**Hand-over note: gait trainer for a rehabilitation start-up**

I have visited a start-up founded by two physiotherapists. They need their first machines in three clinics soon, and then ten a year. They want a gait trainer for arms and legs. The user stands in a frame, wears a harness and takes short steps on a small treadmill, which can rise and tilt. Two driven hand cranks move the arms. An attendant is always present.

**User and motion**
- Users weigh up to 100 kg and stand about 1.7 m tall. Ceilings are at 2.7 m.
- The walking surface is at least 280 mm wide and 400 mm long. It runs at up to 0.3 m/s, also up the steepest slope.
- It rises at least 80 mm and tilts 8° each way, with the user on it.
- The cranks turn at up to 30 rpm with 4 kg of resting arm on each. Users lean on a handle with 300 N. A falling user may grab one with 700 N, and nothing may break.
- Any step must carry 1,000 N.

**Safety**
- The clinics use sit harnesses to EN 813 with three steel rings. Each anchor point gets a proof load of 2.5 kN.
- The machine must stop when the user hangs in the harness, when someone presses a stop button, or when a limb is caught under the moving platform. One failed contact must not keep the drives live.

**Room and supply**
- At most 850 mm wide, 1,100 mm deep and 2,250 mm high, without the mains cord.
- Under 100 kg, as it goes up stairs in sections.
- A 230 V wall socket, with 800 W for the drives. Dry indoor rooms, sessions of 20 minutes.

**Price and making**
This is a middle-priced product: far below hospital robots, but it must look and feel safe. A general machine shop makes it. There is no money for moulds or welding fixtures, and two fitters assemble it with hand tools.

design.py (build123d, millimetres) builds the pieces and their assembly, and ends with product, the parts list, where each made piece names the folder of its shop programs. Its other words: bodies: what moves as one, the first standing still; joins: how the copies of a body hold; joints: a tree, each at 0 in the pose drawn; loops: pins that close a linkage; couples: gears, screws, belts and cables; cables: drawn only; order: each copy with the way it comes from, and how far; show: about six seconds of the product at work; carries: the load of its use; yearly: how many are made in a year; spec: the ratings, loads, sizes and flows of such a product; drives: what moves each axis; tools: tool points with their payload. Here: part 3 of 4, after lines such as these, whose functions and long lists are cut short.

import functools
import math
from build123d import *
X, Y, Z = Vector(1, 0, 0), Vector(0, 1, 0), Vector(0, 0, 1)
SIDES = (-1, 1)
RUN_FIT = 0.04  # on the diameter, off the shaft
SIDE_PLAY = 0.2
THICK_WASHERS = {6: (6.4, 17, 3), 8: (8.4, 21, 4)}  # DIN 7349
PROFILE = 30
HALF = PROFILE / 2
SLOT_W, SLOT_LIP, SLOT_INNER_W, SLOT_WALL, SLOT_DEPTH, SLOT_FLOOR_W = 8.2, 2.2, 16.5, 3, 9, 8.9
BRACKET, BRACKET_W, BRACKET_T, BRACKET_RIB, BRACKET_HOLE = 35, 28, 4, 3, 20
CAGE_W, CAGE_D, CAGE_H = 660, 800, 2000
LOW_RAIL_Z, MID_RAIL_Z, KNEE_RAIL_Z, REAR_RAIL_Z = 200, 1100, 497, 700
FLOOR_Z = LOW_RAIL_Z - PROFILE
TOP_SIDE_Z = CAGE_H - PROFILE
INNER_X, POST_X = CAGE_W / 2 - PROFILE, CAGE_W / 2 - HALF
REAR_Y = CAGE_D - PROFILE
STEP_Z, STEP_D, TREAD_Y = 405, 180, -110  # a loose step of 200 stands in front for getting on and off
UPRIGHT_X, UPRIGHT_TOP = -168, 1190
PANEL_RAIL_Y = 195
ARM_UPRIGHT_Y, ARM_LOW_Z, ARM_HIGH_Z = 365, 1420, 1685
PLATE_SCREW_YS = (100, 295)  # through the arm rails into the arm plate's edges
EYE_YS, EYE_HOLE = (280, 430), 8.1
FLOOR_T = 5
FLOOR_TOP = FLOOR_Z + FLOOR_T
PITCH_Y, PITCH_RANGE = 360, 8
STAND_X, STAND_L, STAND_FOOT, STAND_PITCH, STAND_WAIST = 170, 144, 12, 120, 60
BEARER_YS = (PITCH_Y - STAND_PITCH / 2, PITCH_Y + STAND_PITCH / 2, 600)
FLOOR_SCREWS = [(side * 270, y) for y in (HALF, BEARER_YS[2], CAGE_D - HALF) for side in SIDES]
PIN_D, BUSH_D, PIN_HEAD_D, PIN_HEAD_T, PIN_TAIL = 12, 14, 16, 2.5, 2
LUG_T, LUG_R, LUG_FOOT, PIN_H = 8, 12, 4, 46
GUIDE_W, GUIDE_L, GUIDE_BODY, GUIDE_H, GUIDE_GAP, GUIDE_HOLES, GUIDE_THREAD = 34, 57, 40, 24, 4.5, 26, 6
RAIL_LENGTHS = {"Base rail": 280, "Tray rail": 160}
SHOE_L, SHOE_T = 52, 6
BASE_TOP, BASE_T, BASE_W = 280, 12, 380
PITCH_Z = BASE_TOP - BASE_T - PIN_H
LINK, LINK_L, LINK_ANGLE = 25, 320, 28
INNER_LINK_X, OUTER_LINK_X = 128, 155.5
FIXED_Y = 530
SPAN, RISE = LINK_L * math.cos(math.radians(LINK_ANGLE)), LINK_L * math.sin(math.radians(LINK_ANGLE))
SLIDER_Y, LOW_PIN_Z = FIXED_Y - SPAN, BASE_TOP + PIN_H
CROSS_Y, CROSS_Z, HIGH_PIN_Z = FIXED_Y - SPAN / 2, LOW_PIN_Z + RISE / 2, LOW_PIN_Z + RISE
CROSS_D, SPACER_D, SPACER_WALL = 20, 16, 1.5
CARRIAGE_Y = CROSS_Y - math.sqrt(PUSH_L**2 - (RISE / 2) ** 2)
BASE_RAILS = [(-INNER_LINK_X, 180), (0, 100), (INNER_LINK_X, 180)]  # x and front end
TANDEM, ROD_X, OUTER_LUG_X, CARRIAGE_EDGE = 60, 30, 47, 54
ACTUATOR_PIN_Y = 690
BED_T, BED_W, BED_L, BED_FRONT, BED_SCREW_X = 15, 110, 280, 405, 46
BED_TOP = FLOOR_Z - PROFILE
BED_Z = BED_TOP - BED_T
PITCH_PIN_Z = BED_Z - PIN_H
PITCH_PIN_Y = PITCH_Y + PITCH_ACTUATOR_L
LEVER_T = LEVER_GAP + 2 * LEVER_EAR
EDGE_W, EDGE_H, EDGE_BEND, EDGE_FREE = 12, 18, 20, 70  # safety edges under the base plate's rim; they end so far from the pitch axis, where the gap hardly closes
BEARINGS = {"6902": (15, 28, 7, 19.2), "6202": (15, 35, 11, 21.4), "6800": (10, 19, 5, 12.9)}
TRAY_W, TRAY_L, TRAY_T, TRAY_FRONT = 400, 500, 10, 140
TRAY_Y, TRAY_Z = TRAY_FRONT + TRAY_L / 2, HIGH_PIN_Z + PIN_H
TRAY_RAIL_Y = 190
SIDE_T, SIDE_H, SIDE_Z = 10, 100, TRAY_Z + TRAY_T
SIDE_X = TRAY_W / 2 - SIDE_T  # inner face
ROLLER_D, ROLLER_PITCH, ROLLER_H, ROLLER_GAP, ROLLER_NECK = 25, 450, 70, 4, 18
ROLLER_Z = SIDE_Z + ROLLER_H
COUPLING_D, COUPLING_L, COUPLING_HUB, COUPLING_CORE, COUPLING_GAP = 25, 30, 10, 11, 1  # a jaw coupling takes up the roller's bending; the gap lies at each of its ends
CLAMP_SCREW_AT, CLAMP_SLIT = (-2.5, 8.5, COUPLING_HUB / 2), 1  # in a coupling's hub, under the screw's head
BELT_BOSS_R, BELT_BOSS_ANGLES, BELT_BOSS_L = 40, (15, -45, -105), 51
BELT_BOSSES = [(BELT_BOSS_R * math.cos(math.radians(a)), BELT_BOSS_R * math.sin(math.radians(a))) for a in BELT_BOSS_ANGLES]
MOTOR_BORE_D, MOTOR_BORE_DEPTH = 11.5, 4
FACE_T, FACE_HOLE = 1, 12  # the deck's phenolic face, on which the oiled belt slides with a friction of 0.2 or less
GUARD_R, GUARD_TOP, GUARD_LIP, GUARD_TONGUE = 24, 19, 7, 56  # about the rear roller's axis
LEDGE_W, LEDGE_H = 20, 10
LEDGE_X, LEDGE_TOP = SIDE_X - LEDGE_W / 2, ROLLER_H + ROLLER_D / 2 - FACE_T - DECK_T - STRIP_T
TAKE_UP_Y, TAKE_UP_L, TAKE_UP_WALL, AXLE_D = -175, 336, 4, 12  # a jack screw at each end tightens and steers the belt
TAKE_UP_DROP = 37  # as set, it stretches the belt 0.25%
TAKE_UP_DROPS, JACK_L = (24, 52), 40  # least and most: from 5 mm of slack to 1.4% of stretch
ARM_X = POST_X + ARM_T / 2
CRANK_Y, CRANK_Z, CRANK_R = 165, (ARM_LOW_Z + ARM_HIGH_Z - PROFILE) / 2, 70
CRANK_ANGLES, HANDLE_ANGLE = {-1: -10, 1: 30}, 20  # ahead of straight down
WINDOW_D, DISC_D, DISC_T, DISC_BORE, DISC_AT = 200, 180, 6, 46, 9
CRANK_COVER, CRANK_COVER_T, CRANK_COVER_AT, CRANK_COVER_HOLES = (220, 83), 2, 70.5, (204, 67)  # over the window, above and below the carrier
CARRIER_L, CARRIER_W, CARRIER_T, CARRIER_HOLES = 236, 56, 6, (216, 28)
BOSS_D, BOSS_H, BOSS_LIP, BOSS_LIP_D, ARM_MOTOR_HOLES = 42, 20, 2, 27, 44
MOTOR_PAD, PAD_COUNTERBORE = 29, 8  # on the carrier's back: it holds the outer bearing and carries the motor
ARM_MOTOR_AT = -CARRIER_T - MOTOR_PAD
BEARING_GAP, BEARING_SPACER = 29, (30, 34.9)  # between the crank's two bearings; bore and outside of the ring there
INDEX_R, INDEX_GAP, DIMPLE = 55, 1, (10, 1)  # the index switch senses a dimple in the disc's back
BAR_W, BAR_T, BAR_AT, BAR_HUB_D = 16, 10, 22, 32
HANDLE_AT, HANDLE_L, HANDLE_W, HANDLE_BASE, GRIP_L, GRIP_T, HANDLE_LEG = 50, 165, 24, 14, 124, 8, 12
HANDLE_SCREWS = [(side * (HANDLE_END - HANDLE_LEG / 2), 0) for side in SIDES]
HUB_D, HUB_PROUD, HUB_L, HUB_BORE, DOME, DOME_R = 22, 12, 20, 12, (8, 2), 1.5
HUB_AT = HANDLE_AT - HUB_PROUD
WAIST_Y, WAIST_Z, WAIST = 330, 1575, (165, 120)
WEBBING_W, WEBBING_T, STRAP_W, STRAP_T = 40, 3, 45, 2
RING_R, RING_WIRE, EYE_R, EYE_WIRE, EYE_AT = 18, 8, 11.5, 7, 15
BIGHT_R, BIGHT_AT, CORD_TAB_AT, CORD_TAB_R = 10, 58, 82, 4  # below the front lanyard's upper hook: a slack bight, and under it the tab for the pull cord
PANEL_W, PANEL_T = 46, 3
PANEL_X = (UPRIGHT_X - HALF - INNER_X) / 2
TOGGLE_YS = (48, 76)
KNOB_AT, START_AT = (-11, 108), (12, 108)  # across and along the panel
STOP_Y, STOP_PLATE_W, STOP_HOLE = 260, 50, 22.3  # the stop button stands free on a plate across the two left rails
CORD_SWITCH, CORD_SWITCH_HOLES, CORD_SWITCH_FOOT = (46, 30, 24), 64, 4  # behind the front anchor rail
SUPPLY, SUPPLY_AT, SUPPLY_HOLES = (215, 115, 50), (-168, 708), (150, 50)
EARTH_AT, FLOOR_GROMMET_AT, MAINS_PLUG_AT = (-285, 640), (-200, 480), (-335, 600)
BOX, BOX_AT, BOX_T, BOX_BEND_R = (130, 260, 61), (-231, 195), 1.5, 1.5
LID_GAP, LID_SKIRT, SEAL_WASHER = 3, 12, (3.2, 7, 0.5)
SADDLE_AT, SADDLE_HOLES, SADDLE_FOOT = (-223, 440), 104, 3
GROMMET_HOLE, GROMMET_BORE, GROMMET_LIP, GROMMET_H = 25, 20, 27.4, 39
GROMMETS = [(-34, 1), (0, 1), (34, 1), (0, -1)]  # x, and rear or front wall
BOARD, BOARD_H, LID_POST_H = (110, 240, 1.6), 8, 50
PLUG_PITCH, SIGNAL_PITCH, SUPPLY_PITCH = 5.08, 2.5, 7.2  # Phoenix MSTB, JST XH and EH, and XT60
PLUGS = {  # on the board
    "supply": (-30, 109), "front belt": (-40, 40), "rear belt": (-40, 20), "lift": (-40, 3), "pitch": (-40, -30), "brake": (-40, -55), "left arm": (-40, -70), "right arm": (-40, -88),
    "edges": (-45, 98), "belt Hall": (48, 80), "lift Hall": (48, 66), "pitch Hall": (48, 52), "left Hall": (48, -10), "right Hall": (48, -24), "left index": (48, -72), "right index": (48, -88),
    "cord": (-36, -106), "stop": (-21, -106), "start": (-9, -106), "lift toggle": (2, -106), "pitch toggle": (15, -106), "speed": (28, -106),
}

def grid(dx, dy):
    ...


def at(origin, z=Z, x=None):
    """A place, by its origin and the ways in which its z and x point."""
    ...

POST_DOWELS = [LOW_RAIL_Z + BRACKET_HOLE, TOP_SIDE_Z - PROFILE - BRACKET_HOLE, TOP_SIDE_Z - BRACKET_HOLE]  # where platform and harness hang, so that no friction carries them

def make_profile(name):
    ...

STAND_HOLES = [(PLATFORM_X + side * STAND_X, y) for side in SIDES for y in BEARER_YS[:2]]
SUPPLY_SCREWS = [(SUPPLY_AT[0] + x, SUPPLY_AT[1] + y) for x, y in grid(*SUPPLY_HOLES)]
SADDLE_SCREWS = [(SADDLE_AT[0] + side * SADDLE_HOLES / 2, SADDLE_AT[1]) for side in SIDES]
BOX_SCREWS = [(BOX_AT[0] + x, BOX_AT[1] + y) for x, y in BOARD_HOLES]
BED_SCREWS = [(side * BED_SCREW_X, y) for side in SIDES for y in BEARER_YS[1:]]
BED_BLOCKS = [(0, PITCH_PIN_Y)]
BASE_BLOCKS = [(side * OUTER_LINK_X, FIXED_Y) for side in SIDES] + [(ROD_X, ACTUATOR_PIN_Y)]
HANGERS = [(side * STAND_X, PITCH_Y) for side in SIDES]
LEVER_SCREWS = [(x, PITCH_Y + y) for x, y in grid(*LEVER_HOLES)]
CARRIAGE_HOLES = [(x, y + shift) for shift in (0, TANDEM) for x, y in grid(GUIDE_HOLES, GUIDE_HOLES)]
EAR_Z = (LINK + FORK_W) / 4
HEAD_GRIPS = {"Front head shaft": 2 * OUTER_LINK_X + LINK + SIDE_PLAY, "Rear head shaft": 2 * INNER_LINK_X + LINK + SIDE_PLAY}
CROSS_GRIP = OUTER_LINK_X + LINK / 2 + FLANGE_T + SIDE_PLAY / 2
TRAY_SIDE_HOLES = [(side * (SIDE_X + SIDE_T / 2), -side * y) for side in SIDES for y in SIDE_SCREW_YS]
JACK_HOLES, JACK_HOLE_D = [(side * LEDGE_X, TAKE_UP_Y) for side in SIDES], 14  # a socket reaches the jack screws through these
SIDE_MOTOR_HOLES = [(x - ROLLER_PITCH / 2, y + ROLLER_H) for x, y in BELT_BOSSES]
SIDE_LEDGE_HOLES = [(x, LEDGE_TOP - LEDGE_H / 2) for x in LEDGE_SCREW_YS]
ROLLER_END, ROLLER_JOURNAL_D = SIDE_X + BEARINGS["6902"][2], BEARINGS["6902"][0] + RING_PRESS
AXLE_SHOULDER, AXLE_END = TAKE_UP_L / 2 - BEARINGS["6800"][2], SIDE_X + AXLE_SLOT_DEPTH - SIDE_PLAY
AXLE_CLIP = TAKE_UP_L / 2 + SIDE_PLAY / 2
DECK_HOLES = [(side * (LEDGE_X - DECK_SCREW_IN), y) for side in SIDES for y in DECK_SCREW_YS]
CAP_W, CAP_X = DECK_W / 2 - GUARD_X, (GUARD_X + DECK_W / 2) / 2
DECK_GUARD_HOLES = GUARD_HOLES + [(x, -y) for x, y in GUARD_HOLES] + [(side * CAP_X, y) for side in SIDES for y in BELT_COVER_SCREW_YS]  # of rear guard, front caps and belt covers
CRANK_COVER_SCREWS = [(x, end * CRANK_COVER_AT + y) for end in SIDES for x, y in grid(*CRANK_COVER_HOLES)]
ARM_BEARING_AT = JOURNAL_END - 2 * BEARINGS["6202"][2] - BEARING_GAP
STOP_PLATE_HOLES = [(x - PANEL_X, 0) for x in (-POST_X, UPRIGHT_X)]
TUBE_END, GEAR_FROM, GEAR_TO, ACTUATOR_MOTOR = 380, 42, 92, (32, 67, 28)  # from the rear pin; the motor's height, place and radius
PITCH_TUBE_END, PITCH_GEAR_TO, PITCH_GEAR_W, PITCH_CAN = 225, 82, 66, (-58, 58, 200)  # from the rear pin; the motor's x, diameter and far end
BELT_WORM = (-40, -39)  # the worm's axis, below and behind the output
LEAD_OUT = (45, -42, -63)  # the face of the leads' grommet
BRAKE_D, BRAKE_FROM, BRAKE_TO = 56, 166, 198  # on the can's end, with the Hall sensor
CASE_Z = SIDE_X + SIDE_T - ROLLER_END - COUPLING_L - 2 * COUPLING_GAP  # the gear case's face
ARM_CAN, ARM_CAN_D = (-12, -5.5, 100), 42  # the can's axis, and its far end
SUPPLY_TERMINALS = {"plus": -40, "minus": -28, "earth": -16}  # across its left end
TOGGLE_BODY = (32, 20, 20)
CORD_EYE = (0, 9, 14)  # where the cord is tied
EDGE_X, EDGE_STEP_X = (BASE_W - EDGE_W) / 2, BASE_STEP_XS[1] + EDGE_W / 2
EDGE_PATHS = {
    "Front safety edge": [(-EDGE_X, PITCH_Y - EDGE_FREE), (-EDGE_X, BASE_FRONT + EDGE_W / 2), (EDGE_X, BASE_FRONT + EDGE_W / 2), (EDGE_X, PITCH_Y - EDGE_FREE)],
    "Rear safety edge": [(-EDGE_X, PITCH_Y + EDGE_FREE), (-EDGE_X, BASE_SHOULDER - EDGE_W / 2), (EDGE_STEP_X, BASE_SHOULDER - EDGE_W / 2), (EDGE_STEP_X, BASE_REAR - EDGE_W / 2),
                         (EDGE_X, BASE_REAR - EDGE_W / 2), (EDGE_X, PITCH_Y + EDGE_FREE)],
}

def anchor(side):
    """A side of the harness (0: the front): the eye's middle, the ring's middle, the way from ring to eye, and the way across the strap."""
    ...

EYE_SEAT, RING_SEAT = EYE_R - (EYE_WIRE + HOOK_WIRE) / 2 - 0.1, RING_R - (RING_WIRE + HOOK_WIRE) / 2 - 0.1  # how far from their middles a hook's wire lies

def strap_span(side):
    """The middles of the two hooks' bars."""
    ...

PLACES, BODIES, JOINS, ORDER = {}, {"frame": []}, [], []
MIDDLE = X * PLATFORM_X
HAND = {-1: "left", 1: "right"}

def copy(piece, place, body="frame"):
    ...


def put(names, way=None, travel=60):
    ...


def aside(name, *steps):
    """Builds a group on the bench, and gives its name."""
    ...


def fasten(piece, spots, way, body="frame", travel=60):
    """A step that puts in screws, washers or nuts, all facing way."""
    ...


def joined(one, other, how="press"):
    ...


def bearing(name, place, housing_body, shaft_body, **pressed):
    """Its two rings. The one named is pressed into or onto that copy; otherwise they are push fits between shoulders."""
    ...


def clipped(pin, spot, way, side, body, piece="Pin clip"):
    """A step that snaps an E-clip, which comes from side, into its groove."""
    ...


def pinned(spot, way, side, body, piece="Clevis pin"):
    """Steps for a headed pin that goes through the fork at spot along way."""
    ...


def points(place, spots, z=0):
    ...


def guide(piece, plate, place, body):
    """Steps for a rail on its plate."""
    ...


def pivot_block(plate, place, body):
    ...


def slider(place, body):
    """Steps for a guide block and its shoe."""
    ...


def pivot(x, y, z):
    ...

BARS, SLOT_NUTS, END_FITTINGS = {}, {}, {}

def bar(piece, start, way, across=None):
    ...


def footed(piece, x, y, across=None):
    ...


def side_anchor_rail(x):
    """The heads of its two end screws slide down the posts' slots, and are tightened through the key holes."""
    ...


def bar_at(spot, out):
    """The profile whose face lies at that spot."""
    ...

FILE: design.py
def bracket_screw(spot, out):
    """It goes into a slot nut, and at some places on into the post."""
    piece = bar_at(spot, out).rpartition("-")[0]
    return into_slots("Button screw M6x16" if piece == "Post" and spot.Z in POST_DOWELS else "Bracket screw", [spot], out, BRACKET_T)


def brackets(*corners, way=None):
    """Steps for corner brackets, each given by its corner and the ways of its two legs."""
    steps = []
    for corner, one, other in corners:
        bracket = copy("Corner bracket", at(corner, other, one))
        steps.append({"put": [bracket], "path": [list((one + other) * 2), list(way * 40)]} if way else put(bracket, one + other, 40))
        steps.extend(bracket_screw(Vector(corner) + along * BRACKET_HOLE, out) for along, out in ((one, other), (other, one)))
    return steps


def into_slots(piece, spots, out, stack):
    """A step for screws that reach slot nuts through stack."""
    for spot in spots:
        name = bar_at(Vector(spot), out)
        SLOT_NUTS[name].append(copy("Slot nut", at(spot, out, BARS[name][1])))
    return fasten(piece, [Vector(spot) + out * stack for spot in spots], out, travel=stack + 40)


def erect(name, way=None, travel=60):
    return put("@" + name.lower(), way, travel)

def capped(*ends):
    """Steps for end caps, each given by the middle of a profile's end and the way out."""
    return [put(joined(copy("End cap", at(spot, out)), bar_at(Vector(spot) - out + Y * HALF, Y)), out, 15) for spot, out in ends]


def pitch_drive():
    """Steps for the bed under the bearers, and for the actuator that hangs from it."""
    bed, rear_pin = copy("Drive bed", Pos(MIDDLE + Z * BED_TOP)), pivot(0, PITCH_PIN_Y, PITCH_PIN_Z)
    unit = aside("drive bed", put(bed), *pivot_block(bed, at(pivot(*BED_BLOCKS[0], BED_Z), -Z), "frame"))
    return [put(unit, -Z, 40), into_slots("Screw M6x22", points(Pos(MIDDLE), BED_SCREWS, BED_TOP), -Z, BED_T),
            put([copy("Pitch actuator", Pos(rear_pin), "pitch actuator"), copy("Pitch actuator rod", at(pivot(0, PITCH_Y, PITCH_PIN_Z), Y), "pitch rod")], -Z, 40),
            *pinned(rear_pin, -X, -Z, "pitch actuator")]


def build_lower_cage():
    """It is built lying on the bench, with all that goes in from below, and is then stood on its feet."""
    front, rear = HALF, CAGE_D - HALF
    posts = {(side, y): footed("Post", side * POST_X, y, X if y == front else -X) for side in SIDES for y in (front, rear)}
    sides = {side: bar("Side rail", (side * POST_X, PROFILE, LOW_RAIL_Z - HALF), Y) for side in SIDES}
    ends = [bar("Cross rail", (-INNER_X, y, FLOOR_Z - HALF), X) for y in (front, rear)]
    bearers = [bar("Bearer", (-CAGE_W / 2, y, FLOOR_Z - HALF), X, Z) for y in BEARER_YS]
    hung = [Vector(side * POST_X, y, FLOOR_Z) for side in SIDES for y in BEARER_YS]
    ORDER.append(put(aside(
        "lower cage", erect(posts[-1, front]), erect(sides[-1], -X), erect(posts[-1, rear], Y), erect(ends[0], -Y), erect(ends[1], Y), erect(posts[1, front], X), erect(posts[1, rear], X), erect(sides[1], X),
        *brackets(*[((side * POST_X, y, LOW_RAIL_Z), way, Z) for side in SIDES for y, way in ((PROFILE, Y), (REAR_Y, -Y))],
                  *[((side * INNER_X, y, BED_TOP), X * -side, -Z) for side in SIDES for y in (front, rear)]),
        *[erect(name, -Z, 40) for name in bearers],
        fasten("Thick washer M6", [spot - Z * PROFILE for spot in hung], -Z, travel=10), into_slots("Screw M6x40", hung, -Z, PROFILE + THICK_WASHERS[6][2]), *pitch_drive())))
    place = Pos(0, 0, FLOOR_Z)
    floor = copy("Floor plate", place)
    plate = aside("floor", put(floor), put(joined(copy("Floor grommet", Pos(*FLOOR_GROMMET_AT, FLOOR_Z + FLOOR_T / 2)), floor, "snap"), Z, 15),
                  put(copy("Power supply", Pos(*SUPPLY_AT, FLOOR_TOP)), Z, 20), fasten("Button screw M4x10", points(place, SUPPLY_SCREWS), -Z, travel=15))
    ORDER.extend([put(plate, Z, CAGE_H), into_slots("Bracket screw", [(x, y, FLOOR_Z) for x, y in FLOOR_SCREWS], Z, FLOOR_T),
                  put([copy("Pitch stand", Pos(pivot(side * STAND_X, PITCH_Y, FLOOR_TOP))) for side in SIDES], Z),
                  into_slots("Screw M6x25", [(x, y, FLOOR_Z) for x, y in STAND_HOLES], Z, FLOOR_T + STAND_FOOT)])


def build_upper_cage():
    front, rear, left, right = HALF, CAGE_D - HALF, UPRIGHT_X - HALF, UPRIGHT_X + HALF
    under = MID_RAIL_Z - PROFILE
    ORDER.extend([erect(bar("Front upright", (UPRIGHT_X, front, FLOOR_Z), Z), -Y), erect(bar("Knee rail", (right, front, KNEE_RAIL_Z - HALF), X), -Y), erect(bar("Cross rail", (-INNER_X, rear, REAR_RAIL_Z - HALF), X), Y),
                  erect(bar("Rear upright", (UPRIGHT_X, rear, REAR_RAIL_Z), Z), Y), erect(bar("Side rail", (UPRIGHT_X, PROFILE, MID_RAIL_Z - HALF), Y), X)])
    ORDER.extend(erect(bar("Side rail", (side * POST_X, PROFILE, MID_RAIL_Z - HALF), Y), X * side) for side in SIDES)
    ORDER.extend(erect(bar("Short rail", (-INNER_X, y, MID_RAIL_Z - HALF), X), Z) for y in (front, PANEL_RAIL_Y, rear))
    ORDER.extend(brackets(*[((x, y, z), way, Z) for x, way in ((left, -X), (right, X)) for y, z in ((front, FLOOR_Z), (rear, REAR_RAIL_Z))], way=Z))
    ORDER.extend(brackets(
        *[((x, front, z), way, up) for x, way in ((right, X), (INNER_X, -X)) for z, up in ((KNEE_RAIL_Z, Z), (KNEE_RAIL_Z - PROFILE, -Z))],
        *[((side * INNER_X, rear, z), X * -side, up) for side in SIDES for z, up in ((REAR_RAIL_Z, Z), (REAR_RAIL_Z - PROFILE, -Z))],
        *[((x, y, under), way, -Z) for x in (-POST_X, UPRIGHT_X, POST_X) for y, way in ((PROFILE, Y), (REAR_Y, -Y))],
        *[((side * POST_X, REAR_Y, MID_RAIL_Z), -Y, Z) for side in SIDES],
        ((-INNER_X, front, MID_RAIL_Z), X, Z), ((-INNER_X, front, under), X, -Z), ((left, front, under), -X, -Z), ((-INNER_X, rear, under), X, -Z), ((left, REAR_Y, MID_RAIL_Z - HALF), -X, -Y),
        *[((x, PANEL_RAIL_Y + HALF, MID_RAIL_Z - HALF), way, Y) for x, way in ((-INNER_X, X), (left, -X))]))
    for side in SIDES:
        x = side * POST_X
        ORDER.extend([erect(bar("Arm rail", (x, PROFILE, ARM_LOW_Z - HALF), Y), X * side), put(copy("Arm plate", arm_frame(side)), Y, 360), erect(bar("Arm rail", (x, PROFILE, ARM_HIGH_Z - HALF), Y), Z),
                      *[fasten("Screw M4x20", [(x, y, z + out.Z * (HALF - SLOT_DEPTH)) for y in PLATE_SCREW_YS], out, travel=35) for z, out in ((ARM_LOW_Z - HALF, -Z), (ARM_HIGH_Z - HALF, Z))],
                      erect(bar("Arm upright", (x, ARM_UPRIGHT_Y + HALF, MID_RAIL_Z), Z), Y), erect(side_anchor_rail(x), Z, 80)])
    ORDER.extend([erect(bar("Front anchor rail", (-INNER_X, front, CAGE_H - HALF), X, -Y), Z), erect(bar("Cross rail", (-INNER_X, rear, CAGE_H - HALF), X), Z)])
    ORDER.extend(brackets(
        *[((side * POST_X, y, MID_RAIL_Z), way, Z) for side in SIDES for y, way in ((ARM_UPRIGHT_Y, -Y), (ARM_UPRIGHT_Y + PROFILE, Y))],
        *[((side * POST_X, y, z), way, up) for side in SIDES for y, way in ((PROFILE, Y), (ARM_UPRIGHT_Y, -Y)) for z, up in ((ARM_LOW_Z - PROFILE, -Z), (ARM_HIGH_Z, Z))],
        *[((side * POST_X, y, TOP_SIDE_Z - PROFILE), way, -Z) for side in SIDES for y, way in ((PROFILE, Y), (REAR_Y, -Y))],
        *[((side * INNER_X, y, TOP_SIDE_Z), X * -side, -Z) for side in SIDES for y in (front, rear)]))
    ORDER.extend(capped(*[((side * POST_X, y, CAGE_H), Z) for side in SIDES for y in (front, rear)], ((UPRIGHT_X, front, UPRIGHT_TOP), Z),
                        *[((side * POST_X, ARM_UPRIGHT_Y + HALF, ARM_HIGH_Z + BRACKET), Z) for side in SIDES], *[((side * CAGE_W / 2, y, FLOOR_Z - HALF), X * side) for side in SIDES for y in BEARER_YS]))


def build_step():
    level, under, nose = STEP_Z - HALF, STEP_Z - PROFILE, HALF - STEP_D
    ORDER.extend(erect(bar("Step side", (side * POST_X, PROFILE - STEP_D, level), Y), X * side) for side in SIDES)
    ORDER.extend(brackets(*[((side * POST_X, 0, z), -Y, up) for side in SIDES for z, up in ((STEP_Z, Z), (under, -Z))]))
    ORDER.extend(erect(bar("Cross rail", (-INNER_X, TREAD_Y + HALF + k * PROFILE, level), X), Z) for k in range(2))
    ORDER.extend(brackets(*[((side * INNER_X, y, level), way, X * -side) for side in SIDES for y, way in ((TREAD_Y, -Y), (TREAD_Y + 2 * PROFILE, Y))], way=Z))
    ORDER.append(erect(bar("Step front", (-CAGE_W / 2, nose, level), X), -Y))
    ORDER.extend(erect(footed("Step leg", side * POST_X, nose), -Y) for side in SIDES)
    ORDER.extend(brackets(*[((side * INNER_X, nose, under), X * -side, -Z) for side in SIDES], *[((side * POST_X, nose + HALF, under), Y, -Z) for side in SIDES]))


def build_base():
    top, under = Pos(MIDDLE + Z * BASE_TOP), MIDDLE + Z * (BASE_TOP - BASE_T)
    carriage = top * Pos(0, CARRIAGE_Y, GUIDE_H)
    plate = copy("Base plate", top, "base")
    steps = [put(plate), put(copy("Pitch lever", at(under + Y * PITCH_Y, X, -Y), "base"), -Z, 20), fasten("Sunk screw M6x25", points(top, LEVER_SCREWS), Z, "base", 30)]
    for x, front in BASE_RAILS:
        steps += guide("Base rail", plate, top * Pos(x, front), "base")
    for place in [top * Pos(x, y) for x, y in BASE_BLOCKS] + [at(under + Vector(x, y), -Z) for x, y in HANGERS]:
        steps += pivot_block(plate, place, "base")
    for side in SIDES:
        steps += slider(top * Pos(side * INNER_LINK_X, SLIDER_Y), f"{HAND[side]} foot")
    steps += [put([copy("Guide block", top * Pos(0, CARRIAGE_Y + y), "lift carriage") for y in (0, TANDEM)], -Y, 170), put(copy("Lift carriage", carriage, "lift carriage"), Z),
              fasten("Screw M4x10", points(carriage, CARRIAGE_HOLES, SHOE_T), Z, "lift carriage", 40)]
    steps.append(put([joined(copy(piece, Pos(under), "base"), plate, "glue") for piece in EDGE_PATHS], -Z, 20))
    ORDER.append(put(aside("base", *steps), Z, CAGE_H))
    for side in SIDES:
        ORDER.extend(pinned(pivot(side * STAND_X, PITCH_Y, PITCH_Z), X * -side, -Y, "frame"))
    ORDER.extend(pinned(pivot((LEVER_T - LINK) / 2, PITCH_Y, PITCH_PIN_Z), -X, -Y, "base", "Carriage pin"))


RISING = {"inner links": Vector(0, SPAN, RISE).normalized(), "outer links": Vector(0, -SPAN, RISE).normalized()}
LINK_FEET = {"inner links": (INNER_LINK_X, SLIDER_Y, X), "outer links": (OUTER_LINK_X, FIXED_Y, -X)}


def build_scissor():
    rear_pin, front_pin, cross = pivot(ROD_X, ACTUATOR_PIN_Y, LOW_PIN_Z), pivot(0, CARRIAGE_Y, LOW_PIN_Z), pivot(0, CROSS_Y, CROSS_Z)
    ORDER.append(put([copy("Actuator", Pos(rear_pin), "actuator"), copy("Actuator rod", at(front_pin + X * ROD_X, Y), "actuator rod")], Z, 80))
    ORDER.extend(pinned(rear_pin, -X, Z, "actuator"))
    shaft, centre = copy("Cross shaft", at(cross, X), "centre link"), at(front_pin, X, (cross - front_pin).normalized())
    link, eye_up = copy("Centre link", centre, "centre link"), Plane(centre).y_dir
    forked = aside("centre link", put(link), *[put(joined(copy("Lug bush", at(front_pin + X * (side * LINK / 2), X * -side), "centre link"), link), X * side, 15) for side in SIDES])
    steps = [put(shaft), put(forked, X, 200), fasten("Set screw M5x6", [cross + eye_up * (CROSS_D / 2 + 6)], eye_up, "centre link", 15)]
    for body, (x, y, across) in LINK_FEET.items():
        for side in SIDES:
            link = copy("Scissor link", at(pivot(side * x, y, LOW_PIN_Z), across, RISING[body]), body)
            bushes = [put(joined(copy("Flanged bush", at(cross + X * (side * x + face * LINK / 2), X * -face), body), link), X * face, 20) for face in SIDES]
            steps.append(put(aside(link.lower(), put(link), *bushes), X * side, 70))
    steps += [clipped(shaft, cross + X * (side * CROSS_GRIP), X * side, Z, "centre link", "Cross clip") for side in SIDES]
    ORDER.append(put(aside("scissor", *steps), Z, 250))
    ORDER.extend(pinned(front_pin + X * (OUTER_LUG_X + (LUG_T - LINK) / 2), -X, Z, "lift carriage", "Carriage pin"))
    for body, (x, y, _) in LINK_FEET.items():
        for side in SIDES:
            ORDER.extend(pinned(pivot(side * x, y, LOW_PIN_Z), X * -side, Z, body))


def side_frame(side):
    return at(pivot(side * SIDE_X, TRAY_Y, SIDE_Z), X * -side, Y * -side)


def belt_motor_frame(side):
    return side_frame(side) * Pos(-ROLLER_PITCH / 2, ROLLER_H, -SIDE_T)


ROLLER_BODIES = {-1: "front roller", 1: "rear roller"}  # by the side on which the motor stands
BELT_MOTORS = {-1: "Belt motor", 1: "Braked belt motor"}


def coupling_hub(place, shaft, way, body):
    """Steps for a hub that is pushed on from way, and clamped."""
    return [put(joined(copy("Coupling hub", place, body), shaft, "clamp"), way, 15), fasten("Screw M3x8", [(place * Pos(CLAMP_SCREW_AT)).position], -Plane(place).x_dir, body, 20)]


def build_belt_unit():
    middle, level = pivot(0, TRAY_Y, ROLLER_Z), Pos(pivot(0, TRAY_Y, 0))
    roller_frame = lambda side: at(middle + Y * (side * ROLLER_PITCH / 2), X * side, Z)
    rollers = {side: copy("Roller", roller_frame(side), body) for side, body in ROLLER_BODIES.items()}
    halves, fitted = {}, []
    for end, body in ROLLER_BODIES.items():
        races = [put(bearing("Roller bearing", at(middle + Vector(side * SIDE_X, end * ROLLER_PITCH / 2, 0), X * side), "deck", body, inner=rollers[end]), X * side, 15) for side in SIDES]
        fitted.append(aside(body, put(rollers[end]), *races, *coupling_hub(roller_frame(end) * Pos(0, 0, ROLLER_END + COUPLING_GAP), rollers[end], X * end, body)))
    for side in SIDES:
        frame, inward, motor = side_frame(side), X * -side, belt_motor_frame(side)
        plate, ledge = copy("Side plate", frame, "deck"), at(pivot(side * LEDGE_X, TRAY_Y, SIDE_Z + LEDGE_TOP), Z, inward)
        body, hub = ROLLER_BODIES[side], motor * Pos(0, 0, CASE_Z + COUPLING_GAP)
        case, shaft = copy(BELT_MOTORS[side], motor, "deck"), copy(f"{BELT_MOTORS[side]} shaft", motor, body)
        drive = aside(f"{HAND[side]} belt drive", put([case, shaft]), *coupling_hub(hub, shaft, inward, body),
                      put(copy("Coupling spider", hub * Pos(0, 0, COUPLING_HUB + COUPLING_GAP), body), inward, 15))
        halves[side] = aside(
            f"{HAND[side]} side", put(plate), put(copy("Deck ledge", ledge, "deck"), inward, 30), fasten("Screw M5x20", points(frame, SIDE_LEDGE_HOLES, -SIDE_T), -inward, "deck", 25),
            put(copy("Deck strip", ledge, "deck"), Z, 30), put(drive, -inward, 45), fasten("Button screw M6x16", points(frame, SIDE_MOTOR_HOLES[1:], -MOTOR_BORE_DEPTH), inward, "deck", 22),
            fasten("Screw M6x60", points(motor, BELT_BOSSES[:1], -BELT_BOSS_L), -inward, "deck", 65))
    take_up = middle + Y * TAKE_UP_Y - Z * TAKE_UP_DROP
    axle, tube = copy("Take-up axle", at(take_up, X, Z), "deck"), copy("Take-up roller", at(take_up, X), "take-up roller")
    idler = aside("take-up", put(tube), put(axle, X, 400), *[put(bearing("Take-up bearing", at(take_up + X * (side * AXLE_SHOULDER), X * side), "take-up roller", "deck", outer=tube), X * side, 45) for side in SIDES],
                  *[clipped(axle, take_up + X * (side * AXLE_CLIP), X * side, -Z, "deck", "Axle clip") for side in SIDES])
    under = lambda x, y: at(pivot(x, y, TRAY_Z), -Z)
    plate, board_top = copy("Tray", Pos(pivot(0, TRAY_Y, TRAY_Z)), "deck"), middle + Z * (ROLLER_D / 2 - FACE_T)
    tray = [put(plate, -Z), fasten("Screw M5x20", points(level, TRAY_SIDE_HOLES, TRAY_Z), -Z, "deck", 25),
            fasten("Jack screw", points(level, JACK_HOLES, SIDE_Z + LEDGE_TOP - LEDGE_H - JACK_L), -Z, "deck", 70)]
    for side in SIDES:
        tray += guide("Tray rail", plate, under(side * OUTER_LINK_X, TRAY_RAIL_Y + RAIL_LENGTHS["Tray rail"]), "deck")
        tray += slider(under(side * OUTER_LINK_X, SLIDER_Y), f"{HAND[side]} head") + pivot_block(plate, under(side * INNER_LINK_X, FIXED_Y), "deck")
    board = copy("Deck", Pos(board_top), "deck")
    deck = aside("deck board", put(board), put(joined(copy("Deck face", Pos(board_top + Z * FACE_T), "deck"), board, "glue"), Z, 10))
    unit = aside(  # the belt goes on slack, before the take-up roller
        "belt unit", put(halves[-1]), *[put(roller, X, 60) for roller in fitted], put(deck, Z, 40), put(copy("Belt", at(middle, X, Y), "deck"), X, TRAY_W), put(idler, X, TRAY_W), put(halves[1], X, 60),
        fasten("Sunk screw M5x30", points(level, DECK_HOLES, board_top.Z), Z, "deck", 35),
        put(copy("Rear guard", Pos(middle + Y * (ROLLER_PITCH / 2)), "deck"), Y, 80),
        put([copy("Front cap", at(middle + Vector(side * CAP_X, -ROLLER_PITCH / 2, 0), Z, -X), "deck") for side in SIDES], -Y, 80),
        put([copy("Belt cover", at(middle + Vector(side * CAP_X, 0, ROLLER_D / 2), Z, X * side), "deck") for side in SIDES], Z, 30),
        fasten("Guard screw", points(level, DECK_GUARD_HOLES, ROLLER_Z + GUARD_TOP), Z, "deck", 25), *tray)
    ORDER.append(put(unit, Z, 250))
    ORDER.append(put(copy("Spacer tube", at(pivot(0, SLIDER_Y, HIGH_PIN_Z), X), "outer links"), -Y, 130))
    for piece, body, y in (("Front head shaft", "outer links", SLIDER_Y), ("Rear head shaft", "inner links", FIXED_Y)):
        spot, (x, _, across) = pivot(0, y, HIGH_PIN_Z), LINK_FEET[body]
        shaft, down = copy(piece, at(spot, X), body), RISING[body].cross(across)
        ORDER.append(put(shaft, X, 380))
        ORDER.extend(clipped(shaft, spot + X * (side * HEAD_GRIPS[piece] / 2), X * side, -Z, body) for side in SIDES)
        ORDER.append(fasten("Set screw M4x6", [spot + X * (side * x) + across * EAR_Z + down * ((PIN_D - RUN_FIT) / 2 + 6) for side in SIDES], down, body, 12))


def arm_frame(side):
    return at((side * ARM_X, CRANK_Y, CRANK_Z), X * -side, Y)


def ahead(angle):
    """The way that lies so many degrees ahead of straight down."""
    return Vector(0, -math.sin(math.radians(angle)), -math.cos(math.radians(angle)))


def crank_pin(side, depth):
    return arm_frame(side).position + ahead(CRANK_ANGLES[side]) * CRANK_R - X * (side * depth)


def build_arm(side):
    fixed, inward, crank, grip = arm_frame(side), X * -side, f"{HAND[side]} crank", f"{HAND[side]} handle"
    throw = ahead(CRANK_ANGLES[side])
    turning = lambda depth, x=0: at(fixed.position + inward * depth + throw * x, inward, throw)
    carrier, shaft = copy("Arm carrier", fixed), copy("Crank shaft", turning(0), crank)
    race = lambda depth: put(bearing("Crank bearing", turning(depth), "frame", crank), -inward, 65)
    between = ARM_BEARING_AT + BEARINGS["6202"][2]
    drive = aside(
        f"{HAND[side]} arm drive", put(carrier), race(between + BEARING_GAP), put(copy("Bearing spacer", fixed * Pos(0, 0, between)), -inward, 50), race(ARM_BEARING_AT),
        put(shaft, inward, 85), put(joined(copy("Circlip", turning(ARM_BEARING_AT - 1), crank), shaft, "snap"), -inward, 25),
        put([copy("Arm motor", fixed * Pos(0, 0, ARM_MOTOR_AT)), copy("Arm motor shaft", turning(ARM_MOTOR_AT), crank)], -inward, 30),
        fasten("Screw M4x12", points(fixed, grid(ARM_MOTOR_HOLES, ARM_MOTOR_HOLES), -MOTOR_PAD), inward, travel=60),
        put(copy("Inductive switch", fixed * Pos(-INDEX_R, 0, DISC_AT - INDEX_GAP)), -inward, 20), fasten("Switch nut", points(fixed, [(-INDEX_R, 0)], -CARRIER_T), -inward, travel=30))
    face = BAR_AT + BAR_T
    pin = copy("Crank pin", turning(face, CRANK_R), crank)
    clamped = lambda d, length, x: [fasten(f"Thick washer M{d}", [turning(face, x).position], inward, crank, 10),
                                    fasten(f"Button screw M{d}x{length}", [turning(face + THICK_WASHERS[d][2], x).position], inward, crank, 30)]
    wheel = aside(
        f"{HAND[side]} disc", put(copy("Crank disc", turning(DISC_AT), crank)), put([copy("Disc spacer", turning(DISC_AT + DISC_T, end * CRANK_R), crank) for end in SIDES], inward, 10),
        put(copy("Crank bar", turning(BAR_AT), crank), inward, 10), put(pin, inward, 35), *clamped(6, 25, -CRANK_R))
    ORDER.extend([put([copy("Crank cover", fixed * Pos(0, end * CRANK_COVER_AT, -CRANK_COVER_T)) for end in SIDES], -inward, 30),
                  fasten("Button screw M4x8", points(fixed, CRANK_COVER_SCREWS, -CRANK_COVER_T), -inward, travel=20)])
    ORDER.extend([put(drive, -inward, 60), fasten("Screw M5x12", points(fixed, grid(*CARRIER_HOLES), -CARRIER_T), -inward, travel=20), put(wheel, inward, 50), *clamped(8, 20, 0)])  # with thread locker; the square carries the torque
    place = at(crank_pin(side, HANDLE_AT + SIDE_PLAY / 2), inward, ahead(HANDLE_ANGLE))
    base = copy("Handle base", place, grip)
    ORDER.append(put(aside(grip, put(base), put(joined(copy("Handle bush", place * Pos(0, 0, -HUB_PROUD), grip), base), -inward, 25), put(copy("Handle", place, grip), inward, 15),
                           fasten("Handle screw", points(place, HANDLE_SCREWS), -inward, grip, 35)), inward, 30))
    ORDER.append(clipped(pin, crank_pin(side, HUB_AT + HUB_L + SIDE_PLAY), inward, Plane(place).y_dir, crank, "Handle clip"))


PANEL_Z = MID_RAIL_Z - PROFILE - PANEL_T
BOX_FLOOR = FLOOR_TOP + BOX_T
BOARD_TOP = BOX_FLOOR + BOARD_H + BOARD[2]
LID_TOP = BOARD_TOP + LID_POST_H + BOX_T
STOP_PLACE = Pos(PANEL_X, STOP_Y, MID_RAIL_Z)
CORD_SWITCH_PLACE = at((0, PROFILE, CAGE_H - HALF), Y, X)
ARM_LEAD_COVERS = [*[(ARM_UPRIGHT_Y + HALF, z) for z in (1220, 1400)], *[(y, MID_RAIL_Z - HALF) for y in (510, 660)], *[(CAGE_D - HALF, z) for z in (330, 640, 950)]]  # y and z
SLOT_COVERS = [*[(Vector(side * CAGE_W / 2, y, z), X * side) for side in SIDES for y, z in ARM_LEAD_COVERS], (Vector(-170, PROFILE, CAGE_H - HALF), Y),
               *[(Vector(-CAGE_W / 2, HALF, z), -X) for z in (400, 880, 1360, 1840)]]


def build_electrics():
    under, above = lambda x, y: Vector(PANEL_X + x, y, PANEL_Z), lambda x, y: Vector(PANEL_X + x, y, PANEL_Z + PANEL_T)
    steps = [put(copy("Switch panel", Pos(under(0, 0))))]
    for y in TOGGLE_YS:
        steps += [put([copy("Toggle switch", Pos(under(0, y))), copy("Toggle base", Pos(under(0, y) - Z * TOGGLE_BODY[2]))], -Z, 35), fasten("Toggle nut", [above(0, y)], Z, travel=30)]
    pot = copy("Speed pot", Pos(under(*KNOB_AT)))
    steps += [put(copy("Start button", Pos(above(*START_AT))), Z, 30), fasten("Toggle nut", [under(*START_AT)], -Z, travel=25),
              put(pot, -Z, 25), fasten("Pot nut", [above(*KNOB_AT)], Z, travel=20), put(joined(copy("Speed knob", Pos(under(*KNOB_AT) + Z * 8)), pot), Z, 15)]
    ORDER.extend([put(aside("panel", *steps), -Z, 40), *[into_slots("Button screw M6x10", [above(0, y)], -Z, PANEL_T) for y in (HALF, PANEL_RAIL_Y)]])
    stop = aside("stop", put(copy("Stop plate", STOP_PLACE)), put(copy("Stop button", STOP_PLACE * Pos(0, 0, PANEL_T)), Z, 45), fasten("Stop button nut", [STOP_PLACE.position], -Z, travel=40))
    ORDER.extend([put(stop, Z, 45), *[into_slots("Button screw M6x10", [spot], Z, PANEL_T) for spot in points(STOP_PLACE, STOP_PLATE_HOLES)]])
    ORDER.extend([put(copy("Cord switch", CORD_SWITCH_PLACE), Y, 30), into_slots("Bracket screw", points(CORD_SWITCH_PLACE, [(side * CORD_SWITCH_HOLES / 2, 0) for side in SIDES]), Y, CORD_SWITCH_FOOT)])
    floor = Pos(0, 0, FLOOR_Z)
    ORDER.extend([*[fasten(piece, points(floor, [EARTH_AT], FLOOR_T + z), Z, travel=15) for piece, z in (("Toothed washer", 0), ("Earth tag", 0.5), ("Button screw M4x8", 1.3))],
                  put(copy("Mains plug", Pos(MAINS_PLUG_AT)), -X)])
    box = copy("Control box", Pos(*BOX_AT, FLOOR_TOP))
    grommets = [put(joined(copy("Grommet", at((BOX_AT[0] + x, BOX_AT[1] + wall * (BOX[1] - BOX_T) / 2, FLOOR_TOP + GROMMET_H), Y * wall)), box, "snap"), Y * wall, 10) for x, wall in GROMMETS]
    spots = lambda z: [Vector(x, y, z) for x, y in BOX_SCREWS]
    ORDER.extend([put(aside("box", put(box), *grommets), Z, 70), fasten("Board standoff", spots(BOX_FLOOR), Z, travel=70), put(copy("Controller board", Pos(*BOX_AT, BOX_FLOOR + BOARD_H)), Z, 70),
                  fasten("Lid standoff", spots(BOARD_TOP), Z, travel=70), put(copy("Box lid", at((*BOX_AT, LID_TOP), -Z)), Z, 20),
                  fasten("Sealing washer", spots(LID_TOP), Z, travel=10), fasten("Button screw M3x6", spots(LID_TOP + SEAL_WASHER[2]), Z, travel=15),
                  put(copy("Cable saddle", Pos(*SADDLE_AT, FLOOR_TOP)), Z, 60), fasten("Button screw M4x8", points(floor, SADDLE_SCREWS, FLOOR_T + SADDLE_FOOT), Z, travel=60)])
    for spot, out in SLOT_COVERS:
        ORDER.append(put(joined(copy("Slot cover", at(spot, out, BARS[bar_at(spot, out)][1])), bar_at(spot, out), "snap"), out, 10))


def eye_bolt(eye, out, across):
    collar = Vector(eye) - out * EYE_AT
    name = copy("Eye bolt", at(collar, out, across))
    ORDER.extend([put(name, out, 50), fasten("Thick washer M8", [collar - out * PROFILE], -out, travel=20), fasten("Nylon nut M8", [collar - out * (PROFILE + THICK_WASHERS[8][2])], -out, travel=20)])
    return name


def locked(place):
    """A step that shuts the gate of the hook at place. The gate is hinged in its hook"""
    return put(copy("Hook gate", place), Plane(place).y_dir, 12)


def hooked(names, place, rise, way=1):
    """A step that passes a ring through the gate of the hook at place."""
    return {"put": names, "path": [[round(v, 2) for v in move * way] for move in (Plane(place).z_dir * (rise + 3), Plane(place).y_dir * -40)]}

def build_harness():
    for side, across in ((-1, Z), (1, Y)):  # the spare pair
        eye_bolt((side * (INNER_X - EYE_AT), EYE_YS[0], TOP_SIDE_Z - HALF), X * -side, across)
    harness = copy("Harness", Pos(0, WAIST_Y, WAIST_Z))
    for side in (0, -1, 1):
        (eye, ring, way, across), (top, bottom) = anchor(side), strap_span(side)
        bolt = eye_bolt(eye, X * -side, (way - X * way.X).normalized()) if side else eye_bolt(eye, -Z, X)
        up = way if side else Z
        above, below = at(eye - up * EYE_SEAT, up, across), at(ring + way * RING_SEAT, -way, across)
        upper, lower = copy("Snap hook", above), copy("Snap hook", below)
        strap = copy("Side strap" if side else "Front strap", at(top, top - bottom, across * (side or 1)))
        loop = copy("Harness ring", at(ring, way.cross(across), across))
        JOINS.extend([[upper, bolt, "linked"], [lower, loop, "linked"]])
        lanyard = aside(strap.lower(), put(upper), put(lower, -Z), {"put": [strap], "in_place": "threaded"})  # its maker sews the strap round both hooks
        ORDER.extend([hooked([lanyard], above, EYE_SEAT), locked(above), hooked([loop], below, RING_SEAT, -1), locked(below)])
    ORDER.append({"put": [harness], "in_place": "threaded"})  # it comes with its rings sewn in, and is clipped on by them


build_lower_cage()
build_base()
build_scissor()
build_belt_unit()
build_upper_cage()
build_step()
build_arm(-1)
build_arm(1)
build_electrics()
build_harness()
ORDER[:0] = [{"group": name.lower(), "steps": [put(name), put(nuts, BARS[name][1], BARS[name][2] + 20), *END_FITTINGS[name]]} for name, nuts in SLOT_NUTS.items() if nuts]


# ---------------------------------------------------------------- Cables

RED, BLACK, GREY = "#c0281e plastic", "black plastic", "grey plastic"
LANE_Z, CROSS_LANE_Y = FLOOR_TOP + 4, 560  # cables that lie on the floor plate
GROMMET_Z, BOX_REAR, BOX_FRONT = FLOOR_TOP + GROMMET_H, BOX_AT[1] + BOX[1] / 2, BOX_AT[1] - BOX[1] / 2
OVER_JOINT = 9.2  # a cable rises so far out of its slot to pass a joint
IN_PLUG = 6  # a core ends so far above the board
CORES = [(0, 0), *[(6 * math.cos(math.radians(a)), 6 * math.sin(math.radians(a))) for a in range(0, 360, 60)]]  # places in a grommet's bore


def cable(d, colour, *route):
    """A route is a row of corners, on the frame or as (body, corner, radius of its bend)."""
    corners = [(step[0], Vector(step[1]), step[2]) if isinstance(step[0] if isinstance(step, tuple) else 0, str) else ("frame", Vector(step), 4.5 * d) for step in route]
    runs = [after[1] - before[1] for before, after in zip(corners, corners[1:])]
    through = [(corners[0][0], corners[0][1], runs[0])]
    for (body, spot, radius), into, out in zip(corners[1:], runs, runs[1:]):
        reach = min(radius * math.tan(math.radians(into.get_angle(out)) / 2), 0.49 * into.length, 0.49 * out.length)
        through += [(body, spot - into.normalized() * reach, into), (body, spot + out.normalized() * reach, out)] if reach > 2 else [(body, spot, into + out)]
    through.append((corners[-1][0], corners[-1][1], runs[-1]))
    return {"d": d, "finish": colour, "through": [[body, [round(v, 1) for v in spot], [round(v, 3) for v in way.normalized()]] for body, spot, way in through]}


def into_box(plug, grommet, core, pole=(0, 0)):
    """The last corners of a route: through a grommet and down into a plug of the board."""
    (x, wall), (across, up) = GROMMETS[grommet], CORES[core]
    mouth = Vector(BOX_AT[0] + x + across, BOX_AT[1] + wall * BOX[1] / 2, GROMMET_Z + up)
    end = Vector(BOX_AT[0] + PLUGS[plug][0], BOX_AT[1] + PLUGS[plug][1], BOARD_TOP + IN_PLUG) + Vector(pole)
    above = Vector(end.X, end.Y, mouth.Z)
    return [mouth + Y * (wall * 30), *([mouth - Y * (wall * 14)] if (above - mouth).length > 30 else []), above, end]


def along_floor(y, grommet, core):
    """From so far back, along the floor plate to the box's rear wall."""
    x = BOX_AT[0] + GROMMETS[grommet][0] + 5 * (core - 3)
    return [(x, y, LANE_Z), (x, BOX_REAR + 90, LANE_Z)]


def supply_lead(colour, terminal, pole, core):
    screw = Vector(SUPPLY_AT[0] - SUPPLY[0] / 2 + 8, SUPPLY_AT[1] + SUPPLY_TERMINALS[terminal], FLOOR_TOP + 22)
    x = -POST_X - 20 - 8 * core
    return cable(4.2, colour, screw, screw + Z * 55, (x, screw.Y, screw.Z + 62), (x, CROSS_LANE_Y + 30, screw.Z + 40), (BOX_AT[0] + GROMMETS[0][0] - 12, BOX_REAR + 130 + 10 * core, GROMMET_Z + 6 * core),
                 *into_box("supply", 0, core, (pole * SUPPLY_PITCH / 2, 0)))


def earth_lead():
    screw, tag = Vector(SUPPLY_AT[0] - SUPPLY[0] / 2 + 8, SUPPLY_AT[1] + SUPPLY_TERMINALS["earth"], FLOOR_TOP + 22), Vector(*EARTH_AT, FLOOR_TOP + 1.6)
    return cable(3, "#9fb52a plastic", screw, screw + Z * 30, (tag.X - 8, screw.Y, screw.Z + 30), (tag.X - 8, screw.Y, tag.Z), (tag.X - 2, tag.Y + 30, tag.Z), tag + Y * 4)


def belt_lead(side, colour, k):
    """It leaves the motor's flange and hangs in a loop that allows for lift and pitch."""
    motor = belt_motor_frame(side)
    flange, ahead_of_it = [(motor * Pos(x, LEAD_OUT[1] + 2 - 4 * k, LEAD_OUT[2])).position for x in (LEAD_OUT[0], 24)]
    if side < 0:
        return cable(3, colour, ("deck", flange, 0), ("deck", ahead_of_it, 12), ("deck", ahead_of_it + Vector(-5 + 8 * k, 10, -75), 80), ("frame", (-238 + 8 * k, 290, 375), 120), ("frame", (-285, 430, 320 - 6 * k), 60),
                     ("frame", (-240, 430, GROMMET_Z), 40), *into_box("front belt", 1, 1 + k, (0, PLUG_PITCH * (0.5 - k))))
    y = CROSS_LANE_Y + 5 * k
    return cable(3, colour, ("deck", flange, 0), ("deck", ahead_of_it, 12), ("deck", ahead_of_it + Vector(-10, 0, -75), 80), ("frame", (262, 730 - 6 * k, 330), 90), ("frame", (250, y + 60, LANE_Z + 6), 40), ("frame", (245, y, LANE_Z), 25), (200, y, LANE_Z),
                 *along_floor(y, 1, 3 + k), *into_box("rear belt", 1, 3 + k, (0, PLUG_PITCH * (k - 0.5))))


def brake_lead():
    tail, y = (belt_motor_frame(1) * Pos(BRAKE_TO - 14, BELT_WORM[0] - BRAKE_D / 2, BELT_WORM[1])).position, CROSS_LANE_Y + 15
    return cable(3, BLACK, ("deck", tail, 0), ("deck", tail - Z * 60, 40), ("frame", (275, 690, 340), 90), ("frame", (268, y + 60, LANE_Z + 6), 40), ("frame", (260, y, LANE_Z), 25), (200, y, LANE_Z),
                 *along_floor(y, 1, 6), *into_box("brake", 1, 6))


def belt_hall_lead():
    tail, y = (belt_motor_frame(1) * Pos(BRAKE_TO - 24, BELT_WORM[0] - BRAKE_D / 2, BELT_WORM[1])).position, CROSS_LANE_Y + 10
    return cable(3, GREY, ("deck", tail, 0), ("deck", tail - Z * 60, 40), ("frame", (269, 700, 340), 90), ("frame", (262, y + 60, LANE_Z + 6), 40), ("frame", (254, y, LANE_Z), 25), (200, y, LANE_Z),
                 *along_floor(y, 2, 0), *into_box("belt Hall", 2, 0))


def edge_leads():
    """A link joins the two safety edges, inside the right hanger. Their lead leaves on the left, close to the pitch axis, in a loop."""
    end = lambda side, way, out=0: pivot(side * EDGE_X, PITCH_Y + way * (EDGE_FREE - out), BASE_TOP - BASE_T - EDGE_W / 2)
    link = [end(1, -1), end(1, -1, 22), end(1, -1, 22) - X * 45, end(1, 1, 22) - X * 45, end(1, 1, 22), end(1, 1)]
    return [cable(4, BLACK, *[("base", spot, 18) for spot in link]),
            cable(4, BLACK, ("base", end(-1, 1), 0), ("base", end(-1, 1, 22), 18), ("base", end(-1, 1, 22) - X * 35, 18), (-215, 470, 250), (-270, 470, 240), (-270, 410, GROMMET_Z), *into_box("edges", 0, 5))]


def lift_lead(d, plug, grommet, core, rise):
    height, place, _ = ACTUATOR_MOTOR
    end = pivot(ROD_X - 132, ACTUATOR_PIN_Y - place, LOW_PIN_Z + height + rise)
    return cable(d, BLACK, ("actuator", end, 0), ("actuator", end - X * 30, 25), ("frame", (-105, 720, 255 + rise), 50), ("frame", (-175, 632 + rise, 250), 30),
                 *along_floor(CROSS_LANE_Y + 20, grommet, core), *into_box(plug, grommet, core))


def up_through_floor(grommet, core, place, z):
    x, y = FLOOR_GROMMET_AT[0] + CORES[place][0], FLOOR_GROMMET_AT[1] + CORES[place][1]
    return [(x, y, z), (x, y, GROMMET_Z + CORES[core][1])]


def pitch_lead(d, plug, grommet, core, place):
    end = pivot(PITCH_CAN[0] - PITCH_GEAR_W / 2, PITCH_PIN_Y - (GEAR_FROM + PITCH_GEAR_TO) / 2 + 2 * CORES[place][0], PITCH_PIN_Z)
    corners = up_through_floor(grommet, core, place, end.Z)
    return cable(d, BLACK, ("pitch actuator", end, 0), (corners[0][0], end.Y, end.Z), *corners, *into_box(plug, grommet, core))


def in_slot(*spot):
    """A gentle corner, where a cable comes into a slot or leaves it."""
    return "frame", spot, 80


def down_the_cage(side, shift, sink):
    """In the outer slots of arm upright, side rail and rear post, and over the face at each joint and along the low rail; shift sets a cable beside its neighbour, and sink so deep in the slot."""
    slot, face = side * (CAGE_W / 2 - sink), side * (CAGE_W / 2 + OVER_JOINT - sink)
    upright, post, mid, low = ARM_UPRIGHT_Y + HALF + shift, CAGE_D - HALF + shift, MID_RAIL_Z - HALF + shift, LOW_RAIL_Z - HALF - shift
    lane = arm_lane(shift, sink)
    return [(face, upright, CRANK_Z - 50), in_slot(slot, upright, CRANK_Z - 90), in_slot(slot, upright, mid + 85), (face, upright, mid + 45), (face, upright, mid), (face, upright + 45, mid),
            in_slot(slot, upright + 85, mid), in_slot(slot, post - 85, mid), (face, post - 45, mid), (face, post, mid), (face, post, mid - 45),
            in_slot(slot, post, mid - 85), in_slot(slot, post, low + 85), (face, post, low + 45), (face, post, low),
            (face, lane, low), (face, lane, LOW_RAIL_Z + 25), (side * (INNER_X - 10), lane, LOW_RAIL_Z + 25)]


def arm_lane(shift, sink):
    return CROSS_LANE_Y - 4 + 1.5 * shift - sink


def arm_leads(side):
    fixed, first, leads = arm_frame(side), (side + 1) // 2, []
    can, tail = (fixed * Pos(ARM_CAN[2], ARM_CAN[0], ARM_CAN[1] + ARM_MOTOR_AT)).position, (fixed * Pos(-INDEX_R, 0, DISC_AT - INDEX_GAP - 30)).position
    from_can = lambda rise: [can + Z * rise, can + Y * 35 + Z * rise]
    from_switch = [tail, ("frame", tail + X * (side * 20), 9), ("frame", tail + Vector(side * 20, 0, 25), 9), tail + Vector(-side * 12, 20, 45)]
    for start, shift, sink, d, plug, grommet, core in ((from_can(-4), -2, 5, 4, "arm", 0, 3 + first), (from_can(4), 2, 7.4, 3, "Hall", 2, 3 + first), (from_switch, 2, 4.4, 3, "index", 2, 5 + first)):
        face, y = side * (CAGE_W / 2 + OVER_JOINT - sink), arm_lane(shift, sink)
        across = [(face, ARM_UPRIGHT_Y - 20, start[-1].Z), (face, ARM_UPRIGHT_Y + HALF + shift, start[-1].Z)]
        floor = [(INNER_X - 60, y, LANE_Z), *along_floor(y, grommet, core)] if side > 0 else [(along_floor(y, grommet, core)[0][0], y - 50, LOW_RAIL_Z + 25)]
        leads.append(cable(d, BLACK, *start, *across, *down_the_cage(side, shift, sink), *floor, *into_box(f"{HAND[side]} {plug}", grommet, core)))
    return leads


def cord_switch_lead():
    """Along the anchor rail's rear slot, and down the front post's outer one."""
    gland, rail = (CORD_SWITCH_PLACE * Pos(-CORD_SWITCH[0] / 2 - 8, -CORD_SWITCH[1] / 2 - 2, CORD_SWITCH[2] / 2)).position, CAGE_H - HALF
    slot, face = 5 - CAGE_W / 2, -3 - CAGE_W / 2
    return cable(4, BLACK, gland, gland - X * 25, (-85, PROFILE + 4, rail), in_slot(-120, PROFILE - 5, rail), in_slot(-230, PROFILE - 5, rail), (-265, PROFILE + 4, rail), (face - 2, PROFILE + 4, rail), (face - 2, HALF, rail - 35),
                 in_slot(slot, HALF, rail - 90), in_slot(slot, HALF, 340), (face, HALF, 300), (face, 48, 265), (-275, 48, 250), (BOX_AT[0] + CORES[4][0], 15, GROMMET_Z + 5), *into_box("cord", 3, 4))


def pull_cord():
    """It is tied to the front lanyard above its adjuster, and is 12 mm shorter than the webbing that it bridges. So a slack lanyard can't pull it, whatever the deck's height,
    and one that takes weight pulls it first: the switch trips at 50 N, of the 140 that a hanging user of 40 kg puts there. A hand reaches it too"""
    top, bottom = strap_span(0)
    eye, tab = (CORD_SWITCH_PLACE * Pos(CORD_EYE)).position, (at(top, top - bottom, X) * Pos(0, STRAP_T + 1.5 * CORD_TAB_R, -CORD_TAB_AT)).position
    return cable(3, RED, eye - Z * 2, tab)


def mains_cord():
    inlet = Vector(SUPPLY_AT[0] - SUPPLY[0] / 2 + 45, SUPPLY_AT[1] + SUPPLY[1] / 2 + 4, FLOOR_TOP + 25)
    x, y = MAINS_PLUG_AT
    return cable(7, BLACK, inlet, inlet + Y * 70, (x - 30, inlet.Y + 70, 120), (x - 30, y + 130, 12), (x, y + 60, 12), (x, y, 12))


TOGGLE_LUG_Z = PANEL_Z - TOGGLE_BODY[2] - 19
PANEL_LUGS = {
    **{plug: [(PANEL_X + x, y - 5.5, TOGGLE_LUG_Z) for x in (-13, 0, 13)] for plug, y in zip(("lift toggle", "pitch toggle"), TOGGLE_YS)},
    "speed": [(PANEL_X + KNOB_AT[0] + x, KNOB_AT[1], PANEL_Z - 10) for x in (-5, 0, 5)],
    "start": [(PANEL_X + START_AT[0] + x, START_AT[1], PANEL_Z + PANEL_T - 22) for x in (-3, 3)],
    "stop": [(PANEL_X + x, STOP_Y + y, MID_RAIL_Z + PANEL_T - 38) for x, y in grid(10, 8)],
}
BUNDLE = [(PANEL_X - 3, 48, 975), (-262, 48, 884), (-271, 48, 764), (-285, 48, 666), (-293, 45, 586), (-294, 40, 470), (-294, 40, 330), (BOX_AT[0], 25, 280), (BOX_AT[0], 25, GROMMET_Z)]


def panel_leads():
    """Single wires, laid up into one bundle that hangs down to the front post."""
    leads = []
    for plug, lugs in PANEL_LUGS.items():
        for pin, lug_tip in enumerate(lugs):
            lay = Vector(len(leads) % 3 - 1, len(leads) // 3 - 2, len(leads) // 3 - 2) * 1.7
            pad = Vector(BOX_AT[0] + PLUGS[plug][0] + SIGNAL_PITCH * (pin - (len(lugs) - 1) / 2), BOX_AT[1] + PLUGS[plug][1], BOARD_TOP)
            leads.append(cable(1.6, RED, lug_tip, Vector(lug_tip) - Z * 22, *[("frame", Vector(spot) + lay, 60) for spot in BUNDLE],
                               Vector(BOX_AT[0], BOX_FRONT + 10, GROMMET_Z) + lay, (pad.X, pad.Y, GROMMET_Z + lay.Z), pad))
    return leads


# Rails: 230 V 4 A from the mains cord, through the switch and fuse of the supply's inlet; 24 V 33 A from the supply, on 4 mm2 leads to J1; VM, which is 24 V behind relays K1 and K4 in series,
# 23.3 A with every drive at its rating and 32.7 A with every drive at its limit; 5 V 1.5 A from the converter.
# Front and rear belt motor: 5 A each, switches Q1 and Q2, a 10 A fuse each, and a red and a black lead each to J2 and J3. A comparator turns each switch off at 9.3 A, whatever the controller does.
# Amplifiers U8 to U11 read the shunts of belt motors, lift and pitch, and give 0.2 V an ampere to the controller and to these comparators.
# The rear one's brake: 0.25 A, switch Q7, two-core cable to J19. Its Hall sensor: grey lead to J8.
# Lift actuator: 4 A at most, switch Q3 and reversing relay K2, two-core cable to J4. Its Hall sensor: J9. Pitch actuator: the same, with Q5, K3, J5 and J10. Limit switches inside each break its motor's current.
# Left and right arm motor: 2.5 A each, bridges U3 and U4, which limit them to 2.9 A or 5.8 N m, two-core cables to J6 and J7. Their Hall encoders: J11 and J12. Index switches: J13 and J14.
# The two safety edges (four-core cable to J22), the stop button (red leads to J15) and the cord switch (four-core cable to J20) each break two chains.
# Chain A feeds K1 and the latch K5, which only the start button (J21) pulls in. Chain B feeds K4 and K6, and drops K1 and the latch too. Either chain alone cuts VM.
# K6 charges VM through a resistor, and drops again once K4 has closed. At each start the controller reads MID and VM with the relays open, and so finds a welded one. Toggles and speed pot: red leads to J16, J17 and J18.
# Start button, toggles and speed pot have EH plugs of two, three and four ways, which fit neither each other's headers nor the XH ones of sensors, brake and stop chains.
# Lift, pitch and arms lock themselves; an arm's clutch slips before its worm is overloaded, and its index switch then finds the crank again.
# The belt's 13:1 worms don't lock: a dropped K1 slows them through a resistor, and the brake, which needs VM to let go, holds 480 N at the belt.
# The supply's case is earthed by its inlet, and the floor plate on which it stands by the earth lead; all else has 24 V at most.
# The program of the controller module, which sets the speeds, switches a stalled drive off and times the arms to the belt, is not part of this design.
CABLES = [
    supply_lead(RED, "plus", 1, 1), supply_lead(BLACK, "minus", -1, 2), earth_lead(),
    *[belt_lead(side, colour, k) for side in SIDES for k, colour in enumerate((RED, BLACK))], brake_lead(), belt_hall_lead(), *edge_leads(),
    lift_lead(5, "lift", 1, 5, -6), lift_lead(3, "lift Hall", 2, 1, 6),
    pitch_lead(5, "pitch", 0, 0, 4), pitch_lead(3, "pitch Hall", 2, 2, 1),
    *[lead for side in SIDES for lead in arm_leads(side)],
    *panel_leads(), cord_switch_lead(), pull_cord(), mains_cord(),
]


def copies(piece, shape):
    return [place * shape for place in PLACES[piece]]


if __name__ == "__main__":
    assembly = Compound(children=[
        *copies("Post", make_profile("Post")),  # Post
        *copies("Cross rail", make_profile("Cross rail")),  # Cross rail
        *copies("Front anchor rail", make_profile("Front anchor rail")),  # Front anchor rail
        *copies("Side rail", make_profile("Side rail")),  # Side rail
        *copies("Side anchor rail", make_profile("Side anchor rail")),  # Side anchor rail
